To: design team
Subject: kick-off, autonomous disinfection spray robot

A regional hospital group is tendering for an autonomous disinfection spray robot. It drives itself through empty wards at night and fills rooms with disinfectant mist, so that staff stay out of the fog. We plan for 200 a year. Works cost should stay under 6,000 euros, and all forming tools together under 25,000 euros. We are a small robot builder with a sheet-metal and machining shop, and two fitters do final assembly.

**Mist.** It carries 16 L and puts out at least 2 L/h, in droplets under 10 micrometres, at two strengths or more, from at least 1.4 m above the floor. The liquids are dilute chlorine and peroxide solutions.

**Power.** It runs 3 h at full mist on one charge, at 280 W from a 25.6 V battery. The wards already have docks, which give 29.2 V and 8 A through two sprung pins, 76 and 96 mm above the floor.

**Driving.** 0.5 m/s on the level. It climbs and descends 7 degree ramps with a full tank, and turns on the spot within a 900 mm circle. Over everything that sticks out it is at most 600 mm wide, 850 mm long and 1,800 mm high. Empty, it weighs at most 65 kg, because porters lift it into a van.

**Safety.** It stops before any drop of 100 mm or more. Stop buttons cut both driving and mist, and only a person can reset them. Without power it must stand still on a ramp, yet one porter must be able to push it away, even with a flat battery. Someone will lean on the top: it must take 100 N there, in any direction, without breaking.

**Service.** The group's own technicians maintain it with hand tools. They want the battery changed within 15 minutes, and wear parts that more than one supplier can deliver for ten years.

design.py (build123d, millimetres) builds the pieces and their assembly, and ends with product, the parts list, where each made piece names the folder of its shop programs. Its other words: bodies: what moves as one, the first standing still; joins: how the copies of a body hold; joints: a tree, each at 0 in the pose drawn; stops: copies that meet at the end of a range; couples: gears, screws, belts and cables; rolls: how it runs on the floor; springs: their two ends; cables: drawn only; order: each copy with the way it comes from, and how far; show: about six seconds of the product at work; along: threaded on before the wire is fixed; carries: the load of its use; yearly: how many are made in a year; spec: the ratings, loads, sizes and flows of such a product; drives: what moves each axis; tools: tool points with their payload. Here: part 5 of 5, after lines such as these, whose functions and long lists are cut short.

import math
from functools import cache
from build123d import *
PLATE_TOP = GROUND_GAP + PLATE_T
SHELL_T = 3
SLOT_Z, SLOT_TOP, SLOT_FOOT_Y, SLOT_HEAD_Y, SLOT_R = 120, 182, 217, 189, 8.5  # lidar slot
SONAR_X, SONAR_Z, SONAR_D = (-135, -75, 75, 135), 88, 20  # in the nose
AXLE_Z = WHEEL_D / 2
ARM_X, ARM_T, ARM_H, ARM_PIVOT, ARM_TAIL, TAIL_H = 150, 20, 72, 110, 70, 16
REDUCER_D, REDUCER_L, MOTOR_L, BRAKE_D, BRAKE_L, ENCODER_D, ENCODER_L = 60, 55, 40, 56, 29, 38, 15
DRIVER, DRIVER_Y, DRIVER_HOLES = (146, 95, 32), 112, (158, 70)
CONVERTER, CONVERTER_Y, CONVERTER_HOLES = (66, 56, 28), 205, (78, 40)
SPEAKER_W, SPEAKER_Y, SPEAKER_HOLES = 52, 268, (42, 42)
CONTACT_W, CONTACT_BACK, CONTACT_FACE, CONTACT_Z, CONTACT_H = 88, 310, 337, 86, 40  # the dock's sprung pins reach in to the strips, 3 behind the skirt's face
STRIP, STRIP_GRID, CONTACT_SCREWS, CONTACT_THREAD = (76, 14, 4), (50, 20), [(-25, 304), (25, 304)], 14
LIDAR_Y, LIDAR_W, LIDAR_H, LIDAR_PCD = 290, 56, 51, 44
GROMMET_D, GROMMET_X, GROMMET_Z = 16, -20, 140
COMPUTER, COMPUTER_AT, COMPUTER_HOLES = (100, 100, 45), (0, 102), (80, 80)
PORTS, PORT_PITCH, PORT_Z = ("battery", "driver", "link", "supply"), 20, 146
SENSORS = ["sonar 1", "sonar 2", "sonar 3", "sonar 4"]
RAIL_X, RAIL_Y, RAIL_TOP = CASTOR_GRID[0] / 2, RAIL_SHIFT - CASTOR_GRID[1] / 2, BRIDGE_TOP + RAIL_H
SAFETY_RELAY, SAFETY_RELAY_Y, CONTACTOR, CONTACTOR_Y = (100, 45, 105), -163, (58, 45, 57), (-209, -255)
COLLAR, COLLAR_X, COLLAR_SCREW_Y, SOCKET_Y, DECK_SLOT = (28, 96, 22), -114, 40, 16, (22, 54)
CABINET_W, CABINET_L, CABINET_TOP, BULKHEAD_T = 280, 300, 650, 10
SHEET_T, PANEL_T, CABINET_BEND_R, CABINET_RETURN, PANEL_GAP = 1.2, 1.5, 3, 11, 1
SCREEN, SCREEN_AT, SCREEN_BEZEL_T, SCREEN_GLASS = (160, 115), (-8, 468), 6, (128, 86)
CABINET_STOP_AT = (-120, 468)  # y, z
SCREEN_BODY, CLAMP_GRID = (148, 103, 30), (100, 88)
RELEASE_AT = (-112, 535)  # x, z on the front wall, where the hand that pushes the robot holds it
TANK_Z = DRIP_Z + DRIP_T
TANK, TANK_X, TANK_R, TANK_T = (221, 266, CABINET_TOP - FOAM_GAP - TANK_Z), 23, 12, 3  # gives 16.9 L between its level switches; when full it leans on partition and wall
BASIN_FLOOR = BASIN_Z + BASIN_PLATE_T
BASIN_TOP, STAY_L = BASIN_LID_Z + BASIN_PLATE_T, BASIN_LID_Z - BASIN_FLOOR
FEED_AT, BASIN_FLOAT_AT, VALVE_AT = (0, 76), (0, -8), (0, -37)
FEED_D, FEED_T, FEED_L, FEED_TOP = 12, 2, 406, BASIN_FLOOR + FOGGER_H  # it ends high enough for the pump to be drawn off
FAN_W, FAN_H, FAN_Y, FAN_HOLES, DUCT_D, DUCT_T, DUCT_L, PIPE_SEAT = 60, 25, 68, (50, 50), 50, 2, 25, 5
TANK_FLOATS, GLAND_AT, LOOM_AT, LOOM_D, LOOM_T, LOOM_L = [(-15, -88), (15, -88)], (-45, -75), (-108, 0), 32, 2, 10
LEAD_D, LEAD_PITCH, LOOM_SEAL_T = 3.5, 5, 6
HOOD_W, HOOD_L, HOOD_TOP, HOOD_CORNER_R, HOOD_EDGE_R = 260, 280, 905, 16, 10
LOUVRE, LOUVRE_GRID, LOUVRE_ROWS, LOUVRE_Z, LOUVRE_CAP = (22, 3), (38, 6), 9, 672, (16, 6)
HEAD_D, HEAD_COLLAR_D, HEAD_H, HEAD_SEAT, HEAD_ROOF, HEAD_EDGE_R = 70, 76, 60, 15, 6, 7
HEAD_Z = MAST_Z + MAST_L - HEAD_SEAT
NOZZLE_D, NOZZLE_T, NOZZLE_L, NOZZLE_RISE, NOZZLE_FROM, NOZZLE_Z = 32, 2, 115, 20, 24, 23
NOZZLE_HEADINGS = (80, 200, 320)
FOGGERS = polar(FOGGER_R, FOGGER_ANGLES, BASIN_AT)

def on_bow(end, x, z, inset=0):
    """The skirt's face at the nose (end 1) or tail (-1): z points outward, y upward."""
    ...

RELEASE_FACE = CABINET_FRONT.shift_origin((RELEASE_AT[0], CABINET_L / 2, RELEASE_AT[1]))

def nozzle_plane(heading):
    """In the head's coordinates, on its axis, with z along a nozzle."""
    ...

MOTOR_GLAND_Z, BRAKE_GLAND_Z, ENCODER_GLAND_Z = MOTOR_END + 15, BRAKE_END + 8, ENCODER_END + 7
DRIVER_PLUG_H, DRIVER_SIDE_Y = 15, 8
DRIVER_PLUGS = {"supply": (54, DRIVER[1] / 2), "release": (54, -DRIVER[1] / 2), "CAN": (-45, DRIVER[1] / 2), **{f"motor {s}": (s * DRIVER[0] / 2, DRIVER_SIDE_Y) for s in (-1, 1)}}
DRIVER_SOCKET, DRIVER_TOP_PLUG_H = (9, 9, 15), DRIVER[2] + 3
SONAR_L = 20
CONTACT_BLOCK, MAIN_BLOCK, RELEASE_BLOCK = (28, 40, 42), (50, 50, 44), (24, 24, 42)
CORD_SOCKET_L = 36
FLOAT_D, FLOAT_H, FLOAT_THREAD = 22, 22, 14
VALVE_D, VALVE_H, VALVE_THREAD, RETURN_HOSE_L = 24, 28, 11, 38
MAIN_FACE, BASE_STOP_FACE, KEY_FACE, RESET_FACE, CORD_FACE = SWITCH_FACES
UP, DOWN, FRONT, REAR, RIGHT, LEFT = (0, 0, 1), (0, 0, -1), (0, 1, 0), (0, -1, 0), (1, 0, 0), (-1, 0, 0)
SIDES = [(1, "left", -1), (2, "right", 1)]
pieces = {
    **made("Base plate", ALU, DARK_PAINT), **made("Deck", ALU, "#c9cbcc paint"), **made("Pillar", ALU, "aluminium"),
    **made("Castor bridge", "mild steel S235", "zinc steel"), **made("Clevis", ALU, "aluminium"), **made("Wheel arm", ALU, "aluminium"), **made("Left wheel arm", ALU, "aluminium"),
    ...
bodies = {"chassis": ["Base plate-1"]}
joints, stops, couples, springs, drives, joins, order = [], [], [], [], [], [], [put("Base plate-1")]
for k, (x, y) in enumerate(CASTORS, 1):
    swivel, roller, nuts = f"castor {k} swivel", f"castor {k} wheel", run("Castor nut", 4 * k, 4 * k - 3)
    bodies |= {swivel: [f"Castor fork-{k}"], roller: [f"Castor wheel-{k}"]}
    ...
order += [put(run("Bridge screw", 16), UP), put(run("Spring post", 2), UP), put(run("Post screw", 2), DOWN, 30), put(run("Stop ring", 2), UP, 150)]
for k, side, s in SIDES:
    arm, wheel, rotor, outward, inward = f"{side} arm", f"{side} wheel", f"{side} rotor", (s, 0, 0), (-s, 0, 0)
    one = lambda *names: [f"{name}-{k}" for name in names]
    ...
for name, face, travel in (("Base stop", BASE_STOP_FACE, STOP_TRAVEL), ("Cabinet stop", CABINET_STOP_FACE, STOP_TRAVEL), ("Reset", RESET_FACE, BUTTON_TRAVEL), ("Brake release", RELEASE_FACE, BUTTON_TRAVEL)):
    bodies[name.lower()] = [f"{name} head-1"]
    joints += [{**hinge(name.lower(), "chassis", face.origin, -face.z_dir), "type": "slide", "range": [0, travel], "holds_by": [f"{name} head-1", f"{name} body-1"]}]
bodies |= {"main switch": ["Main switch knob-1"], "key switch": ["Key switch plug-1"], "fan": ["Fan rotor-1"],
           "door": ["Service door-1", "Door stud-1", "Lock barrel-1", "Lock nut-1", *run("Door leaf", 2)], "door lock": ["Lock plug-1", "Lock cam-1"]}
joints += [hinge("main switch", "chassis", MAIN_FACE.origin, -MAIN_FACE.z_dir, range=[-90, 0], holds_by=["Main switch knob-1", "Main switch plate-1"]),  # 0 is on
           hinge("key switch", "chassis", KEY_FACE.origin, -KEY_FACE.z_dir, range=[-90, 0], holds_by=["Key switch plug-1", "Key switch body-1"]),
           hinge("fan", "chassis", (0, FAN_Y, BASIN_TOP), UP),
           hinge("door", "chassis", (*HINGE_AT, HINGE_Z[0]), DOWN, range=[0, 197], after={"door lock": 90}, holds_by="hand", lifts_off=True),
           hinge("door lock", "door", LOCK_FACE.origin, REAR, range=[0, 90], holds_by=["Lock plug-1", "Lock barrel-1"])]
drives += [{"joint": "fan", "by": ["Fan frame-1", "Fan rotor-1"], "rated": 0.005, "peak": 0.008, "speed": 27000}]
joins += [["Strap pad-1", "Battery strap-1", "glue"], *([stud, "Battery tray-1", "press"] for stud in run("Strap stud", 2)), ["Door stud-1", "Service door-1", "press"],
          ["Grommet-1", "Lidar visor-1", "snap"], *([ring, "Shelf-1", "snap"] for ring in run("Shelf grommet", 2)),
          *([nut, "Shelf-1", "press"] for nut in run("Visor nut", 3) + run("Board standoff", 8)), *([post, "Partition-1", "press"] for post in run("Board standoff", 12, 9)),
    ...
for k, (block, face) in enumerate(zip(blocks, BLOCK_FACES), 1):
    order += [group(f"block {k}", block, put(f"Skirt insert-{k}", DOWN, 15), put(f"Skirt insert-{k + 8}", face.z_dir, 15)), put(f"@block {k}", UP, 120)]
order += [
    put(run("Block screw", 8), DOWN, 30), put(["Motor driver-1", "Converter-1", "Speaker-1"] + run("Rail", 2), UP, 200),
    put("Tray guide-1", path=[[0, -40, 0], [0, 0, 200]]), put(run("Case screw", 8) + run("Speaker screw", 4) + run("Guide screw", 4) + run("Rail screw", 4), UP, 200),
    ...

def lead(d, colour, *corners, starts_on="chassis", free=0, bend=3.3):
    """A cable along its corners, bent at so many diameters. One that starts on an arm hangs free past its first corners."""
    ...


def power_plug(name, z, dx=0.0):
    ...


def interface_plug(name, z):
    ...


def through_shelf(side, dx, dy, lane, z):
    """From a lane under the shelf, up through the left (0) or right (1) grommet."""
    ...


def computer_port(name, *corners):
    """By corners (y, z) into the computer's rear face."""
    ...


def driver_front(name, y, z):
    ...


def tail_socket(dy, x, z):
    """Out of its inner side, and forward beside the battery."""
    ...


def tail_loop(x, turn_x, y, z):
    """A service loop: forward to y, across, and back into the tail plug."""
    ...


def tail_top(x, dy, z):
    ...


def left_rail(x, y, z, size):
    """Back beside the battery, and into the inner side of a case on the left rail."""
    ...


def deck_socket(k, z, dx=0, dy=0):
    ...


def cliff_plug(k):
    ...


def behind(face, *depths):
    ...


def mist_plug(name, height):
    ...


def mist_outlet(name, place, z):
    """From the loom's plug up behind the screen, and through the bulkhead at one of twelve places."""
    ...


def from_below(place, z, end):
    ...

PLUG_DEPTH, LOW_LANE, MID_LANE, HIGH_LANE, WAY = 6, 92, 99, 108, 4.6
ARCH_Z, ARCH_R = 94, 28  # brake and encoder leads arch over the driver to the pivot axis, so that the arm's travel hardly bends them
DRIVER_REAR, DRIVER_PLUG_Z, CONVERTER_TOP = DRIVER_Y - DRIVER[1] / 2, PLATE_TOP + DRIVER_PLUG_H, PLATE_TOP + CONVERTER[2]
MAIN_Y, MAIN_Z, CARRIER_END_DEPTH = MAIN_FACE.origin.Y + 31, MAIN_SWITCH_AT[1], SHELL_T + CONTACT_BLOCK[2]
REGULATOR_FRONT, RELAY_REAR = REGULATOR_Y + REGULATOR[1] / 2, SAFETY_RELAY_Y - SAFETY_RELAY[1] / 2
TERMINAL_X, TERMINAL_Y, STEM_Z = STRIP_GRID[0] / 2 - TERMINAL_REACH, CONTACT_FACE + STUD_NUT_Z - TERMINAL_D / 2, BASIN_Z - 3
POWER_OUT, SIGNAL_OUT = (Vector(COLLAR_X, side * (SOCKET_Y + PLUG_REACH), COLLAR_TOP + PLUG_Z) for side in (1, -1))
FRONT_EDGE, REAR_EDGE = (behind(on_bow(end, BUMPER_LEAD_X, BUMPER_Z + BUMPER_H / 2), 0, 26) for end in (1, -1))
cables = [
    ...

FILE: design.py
    lead(4, "grey", *behind(KEY_FACE, CARRIER_END_DEPTH, 88), (166, -200, 204), *tail_top(166, -14, 204)),
    lead(4, "grey", *behind(RESET_FACE, CARRIER_END_DEPTH, 78), (180, -225, 196), *tail_top(180, -14, 196)),
    lead(4, "black", *behind(CORD_FACE, CORD_SOCKET_L, 58), (200, -125, 150), *tail_loop(190, 160, -105, 166)),
    # Tail socket, contactors and safety relay
    lead(8, "black", *tail_socket(13, 98, 129), (100, -10, 182), *power_plug("main switch", 182)),
    lead(4, "black", *tail_socket(2, 87, 131), (87, -20, 174), *power_plug("cord", 174)),
    lead(7, "yellow", *tail_socket(-3, 86, 118), (86, -12, 154), (-84, -12, 154), *left_rail(-84, -175, 154, SAFETY_RELAY)),
    lead(4, "grey", *deck_socket(0, 172, 4, 0)[::-1], *((DRIVER_PLUGS["release"][0], y, z) for y, z in ((8, 172), (41, 135), (41, DRIVER_PLUG_Z), (DRIVER_REAR, DRIVER_PLUG_Z)))),
    *(lead(5, "red", *power_plug("contactors", z, dx)[::-1], (x, -36, z), (x, -100, z - 20), *left_rail(x, y, z - 20 - drop, CONTACTOR))
      for dx, x, y, z, drop in ((-3.6, -98, CONTACTOR_Y[0], 192, 12), (3.6, -90, CONTACTOR_Y[1], 199, 19))),
    lead(5, "red", *((-RAIL_X - CONTACTOR[0] / 2 - reach, y, 150) for y, reach in zip((CONTACTOR_Y[0],) * 2 + (CONTACTOR_Y[1],) * 2, (0, 20, 20, 0)))),
    *(lead(4, "grey", (x, RELAY_REAR, 190), *from_below((x, y), 190, RAIL_TOP + CONTACTOR[2])) for x, y in zip((-155, -175), CONTACTOR_Y)),
    lead(5, "grey", *power_plug("safety", 207)[::-1], (-96, -56, 207), *left_rail(-96, -165, 207, SAFETY_RELAY)),
    lead(4, "yellow", *deck_socket(0, 200, 0, -3)[::-1], (-135, -60, 200), (-135, SAFETY_RELAY_Y + SAFETY_RELAY[1] / 2, 200)),
    lead(3, "black", *FRONT_EDGE, (96, 300, 112), (96, 240, 112), (-105, 140, 112), (-105, 42, 112), (-105, 24, 135), *left_rail(-100, -150, 135, SAFETY_RELAY)),
    lead(3, "yellow", *cliff_plug(0), (-208, 215, 113), (-112, 205, 113), (-112, 42, 113), (-112, 24, 136), *left_rail(-104, -145, 141, SAFETY_RELAY)),
    lead(3, "yellow", *cliff_plug(1), (208, 215, 113), (90, 215, 115.5), (-108.5, 185, 115.5), (-108.5, 42, 113), (-108.5, 24, 136), *left_rail(-100, -156, 141, SAFETY_RELAY)),
    # Supplies
    *(lead(4, colour, (TERMINAL_X + 2, TERMINAL_Y, z), (-8, TERMINAL_Y, z), (-8, 274, z - 8), (60, 222, z - 8), (84, 185, lane), *through_shelf(1, -6, dy, lane, up), *power_plug("dock", up, dx))
      for colour, z, dx, dy, lane, up in (("red", CONTACT_Z + STRIP_GRID[1] / 2, 2, 2.5, 103, 152), ("black", CONTACT_Z - STRIP_GRID[1] / 2, -2, -2.5, MID_LANE, 158))),
    lead(7, "black", *driver_front("supply", 186, LOW_LANE), *through_shelf(1, 4, -2, LOW_LANE, 160), *power_plug("drives", 160)),
    lead(4, "grey", *from_below((20, CONVERTER_Y - 20), CONVERTER_TOP, HIGH_LANE), *through_shelf(1, -1, 6.5, HIGH_LANE, 152), (98, 90, 152), (98, 132, 152), *power_plug("converter", 152)),
    lead(6, "black", *power_plug("mist", 170)[::-1], (134, 0, 170), (128, -100, 128), (128, REGULATOR_FRONT, 128)),
    lead(6, "black", (118, REGULATOR_FRONT, 134), (118, -112, 134), (118, -40, 217), *deck_socket(1, 217)),
    lead(4, "grey", *from_below((-20, CONVERTER_Y - 20), CONVERTER_TOP, 72), *through_shelf(0, -WAY, -WAY, 76, 152), *interface_plug("supply", 152)),
    lead(4, "grey", *interface_plug("computer", 186)[::-1], *computer_port("supply", (24, 186), (24, PORT_Z))),
    lead(3, "grey", *interface_plug("lidar", 150)[::-1], (-60, 165, GROMMET_Z), (GROMMET_X - 4, 165, GROMMET_Z), (GROMMET_X - 4, 200, GROMMET_Z), (-8, 240, SLOT_Z + 10), (-8, LIDAR_Y - LIDAR_W / 2, SLOT_Z + 10)),
    lead(5, "purple", *deck_socket(0, 190, 0, 3)[::-1], *interface_plug("cabinet", 190)),
    # Signals
    lead(4, "purple", *interface_plug("link", 180)[::-1], *computer_port("link", (30, 180), (30, PORT_Z))),
    lead(3, "white", *power_plug("sense", 176)[::-1], (60, 165, 176), (-30, 112, 172), *interface_plug("sense", 172)),
    lead(4, "purple", *driver_front("CAN", 174, 80), *computer_port("driver", (82, MID_LANE), (41, MID_LANE), (23, PORT_Z))),
    lead(6, "blue", (GROMMET_X + 2, COMPUTER_AT[1] + COMPUTER[1] / 2, GROMMET_Z), (GROMMET_X + 2, 200, GROMMET_Z), (0, 240, SLOT_Z + 10), (0, LIDAR_Y - LIDAR_W / 2, SLOT_Z + 10)),
    lead(3, "grey", (-16, SPEAKER_Y, PLATE_TOP + 20), (-50, SPEAKER_Y, PLATE_TOP + 20), (-60, 240, 80), *through_shelf(0, WAY, -WAY, 81, 164), *interface_plug("speaker", 164)),
    *(lead(3, "black", *behind(on_bow(1, x, SONAR_Z), SONAR_L, SONAR_L + 13), (near, y + 22, z), (near, y, z), (far, y, z), (far, y - 24, z), *through_shelf(0, *way, lane, up), (-100.5, 91, up), *interface_plug(name, up))
      for name, x, near, far, y, z, way, lane, up in zip(SENSORS, SONAR_X, (-106, -70, 70, 106), (30, 10, -100, -75), (268, 262, 256, 250), (100, 104, 96, 108),
                                                          ((-WAY, WAY), (-WAY, 0), (0, 0), (0, WAY)), (96, 86, 100, 108), (156, 164, 168, 160))),
    # Cabinet and mist unit
    lead(6, "black", POWER_OUT, POWER_OUT + Vector(0, 62, 0), mist_plug("supply", 31) + Vector(0, 54, 6), mist_plug("supply", 31), mist_plug("supply", PLUG_DEPTH)),
    lead(3.5, "purple", SIGNAL_OUT + Vector(-2, 0, 2), SIGNAL_OUT + Vector(-2, -36, 2), mist_plug("link", 24) - Vector(0, 30, 0), mist_plug("link", 24), mist_plug("link", PLUG_DEPTH)),
    lead(3.5, "grey", SIGNAL_OUT + Vector(2, 0, 2), SIGNAL_OUT + Vector(2, -55, 2), (-122, -95, 365), *from_below((-122, -60), 395, SCREEN_AT[1] - SCREEN_BODY[1] / 2)),
    lead(4, "yellow", SIGNAL_OUT - Vector(0, 0, 2), *from_below((COLLAR_X, CABINET_STOP_AT[0]), SIGNAL_OUT.Z - 2, CABINET_STOP_AT[1] - CONTACT_BLOCK[1] / 2)),
    lead(4, "yellow", *behind(RELEASE_FACE, SHEET_T + RELEASE_BLOCK[2], 65), (RELEASE_AT[0], 85, 440), (-130, 85, 404), (-130, -100, 404), *from_below((-124, CABINET_STOP_AT[0]), 425, CABINET_STOP_AT[1] - CONTACT_BLOCK[1] / 2)),
    *(lead(LEAD_D, "black", *mist_outlet(f"fogger {k}", k - 1, z), *[(*p, z) for p in by], *from_below(place, z, STEM_Z))
      for k, (place, z, by) in enumerate(zip(FOGGERS, (677, 683, 689, 677, 683, 689), ([], [(-60, 45)], [(-60, 48), (0, 48)], [], [], [(0, 4)])), 1)),
    lead(LEAD_D, "black", *mist_outlet("pump", 7, 700), (*GLAND_AT, 700), (*GLAND_AT, 420), *from_below((FEED_AT[0] - 12, FEED_AT[1] - 10), 350, FEED_TOP - FEED_L - 2)),
    lead(LEAD_D, "grey", *mist_outlet("valve", 6, 677), (-45, VALVE_AT[1], 677), (-30, VALVE_AT[1], 690), (-VALVE_D / 2, VALVE_AT[1], 690)),
    lead(LEAD_D, "grey", *mist_outlet("fan", 8, BASIN_TOP + 15), (-60, FAN_Y, BASIN_TOP + 15), (-FAN_W / 2, FAN_Y, BASIN_TOP + 15)),
    lead(LEAD_D, "white", *mist_outlet("low", 9, 682), (-30, -55, 682), *from_below(TANK_FLOATS[0], 682, CABINET_TOP + FLOAT_THREAD)),
    lead(LEAD_D, "white", *mist_outlet("high", 10, 686), (-30, -55, 686), (-15, -72, 686), *from_below(TANK_FLOATS[1], 686, CABINET_TOP + FLOAT_THREAD)),
    lead(LEAD_D, "white", *mist_outlet("basin", 11, 694), (-40, -24, 694), *from_below(BASIN_FLOAT_AT, 694, BASIN_FLOOR - FLOAT_THREAD))]

for _, side, s in SIDES:
    motor_x, brake_x, encoder_x = (s * (ARM_X + z) for z in (MOTOR_GLAND_Z, BRAKE_GLAND_Z, ENCODER_GLAND_Z))
    cables += [lead(6, "orange", (motor_x, REDUCER_D / 2 + 8, AXLE_Z), (motor_x, 70, AXLE_Z), (s * 110, 70, 62), *((s * x, DRIVER_Y + DRIVER_SIDE_Y, DRIVER_PLUG_Z) for x in (110, DRIVER[0] / 2)), starts_on=f"{side} arm", free=1),
               *(lead(d, colour, (x, reach, AXLE_Z), (x, DRIVER_REAR, AXLE_Z), (x, DRIVER_REAR, ARCH_Z), *from_below((x, ARM_PIVOT), ARCH_Z, PLATE_TOP + DRIVER_TOP_PLUG_H),
                      starts_on=f"{side} arm", free=2, bend=ARCH_R / d)
                 for d, colour, x, reach in ((3, "grey", brake_x, BRAKE_D / 2 + 5), (4, "green", encoder_x, ENCODER_D / 2 + 7)))]

NOZZLE_MOUTH = nozzle_plane(NOZZLE_HEADINGS[0]).offset(NOZZLE_FROM + NOZZLE_L - 5).origin + Vector(0, 0, HEAD_Z)

product = {
    "name": "Autonomous disinfection spray robot",
    "yearly": 200,
    "pieces": pieces, "bodies": bodies, "joins": joins, "joints": joints, "stops": stops, "couples": couples, "springs": springs,
    "drives": drives, "cables": cables, "order": order,
    "rolls": {"along": list(FRONT), "wheels": [*([f"{side} wheel", f"Tyre-{k}"] for k, side, _ in SIDES), *([f"castor {k} wheel", f"Castor wheel-{k}"] for k in range(1, 5))]},
    "tools": [{"on": "Tank-1", "at": [TANK_X, 0, TANK_Z + TANK[2] / 2], "payload_kg": 20}],
    "carries": [{"on": ["Tank-1"], "newtons": 200}],
    "show": [{"move": {"fan": 400}, "seconds": 0.5},
             {"move": {"roll": 400, "fan": 1400}, "seconds": 1.4, "steady": True},
             {"move": {"roll": 520, "fan": 1800, "left arm": -3, "right arm": -3}, "seconds": 0.4, "steady": True},
             {"move": {"roll": 700, "fan": 2400, "left arm": 0, "right arm": 0}, "seconds": 0.6, "steady": True},
             {"move": {"roll": 1150, "fan": 3900}, "seconds": 1.5, "steady": True},
             {"move": {"roll": 1000, "fan": 5400, **{f"castor {k} swivel": 180 for k in range(1, 5)}}, "seconds": 1.6}],  # it backs only at 0.1 m/s, along the way that it came
    "spec": {"grams": 53000,
             "size": [None, None, 1450], "volts": 25.6, "watts": 280, "run_hours": 3,
             "loads": [{"on": "Spray head-1", "newtons": 100, "way": list(FRONT), "at": [0, 0, HEAD_Z + HEAD_H / 2]}],  # someone leans on the top
             "mates": [["Drain boss-1", "G1/2"]],
             "flows": [{"of": "air", "bar": 0.001, "in": [0, SHELL_T / 2 - HOOD_L / 2, LOUVRE_Z + LOUVRE_ROWS * LOUVRE_GRID[1]], "out": list(NOZZLE_MOUTH), "bore": 15},
                       {"of": "water", "bar": 0.05, "in": [*FEED_AT, FEED_TOP - FEED_L + 5], "out": [*FEED_AT, FEED_TOP - 5], "bore": 6}]},
}
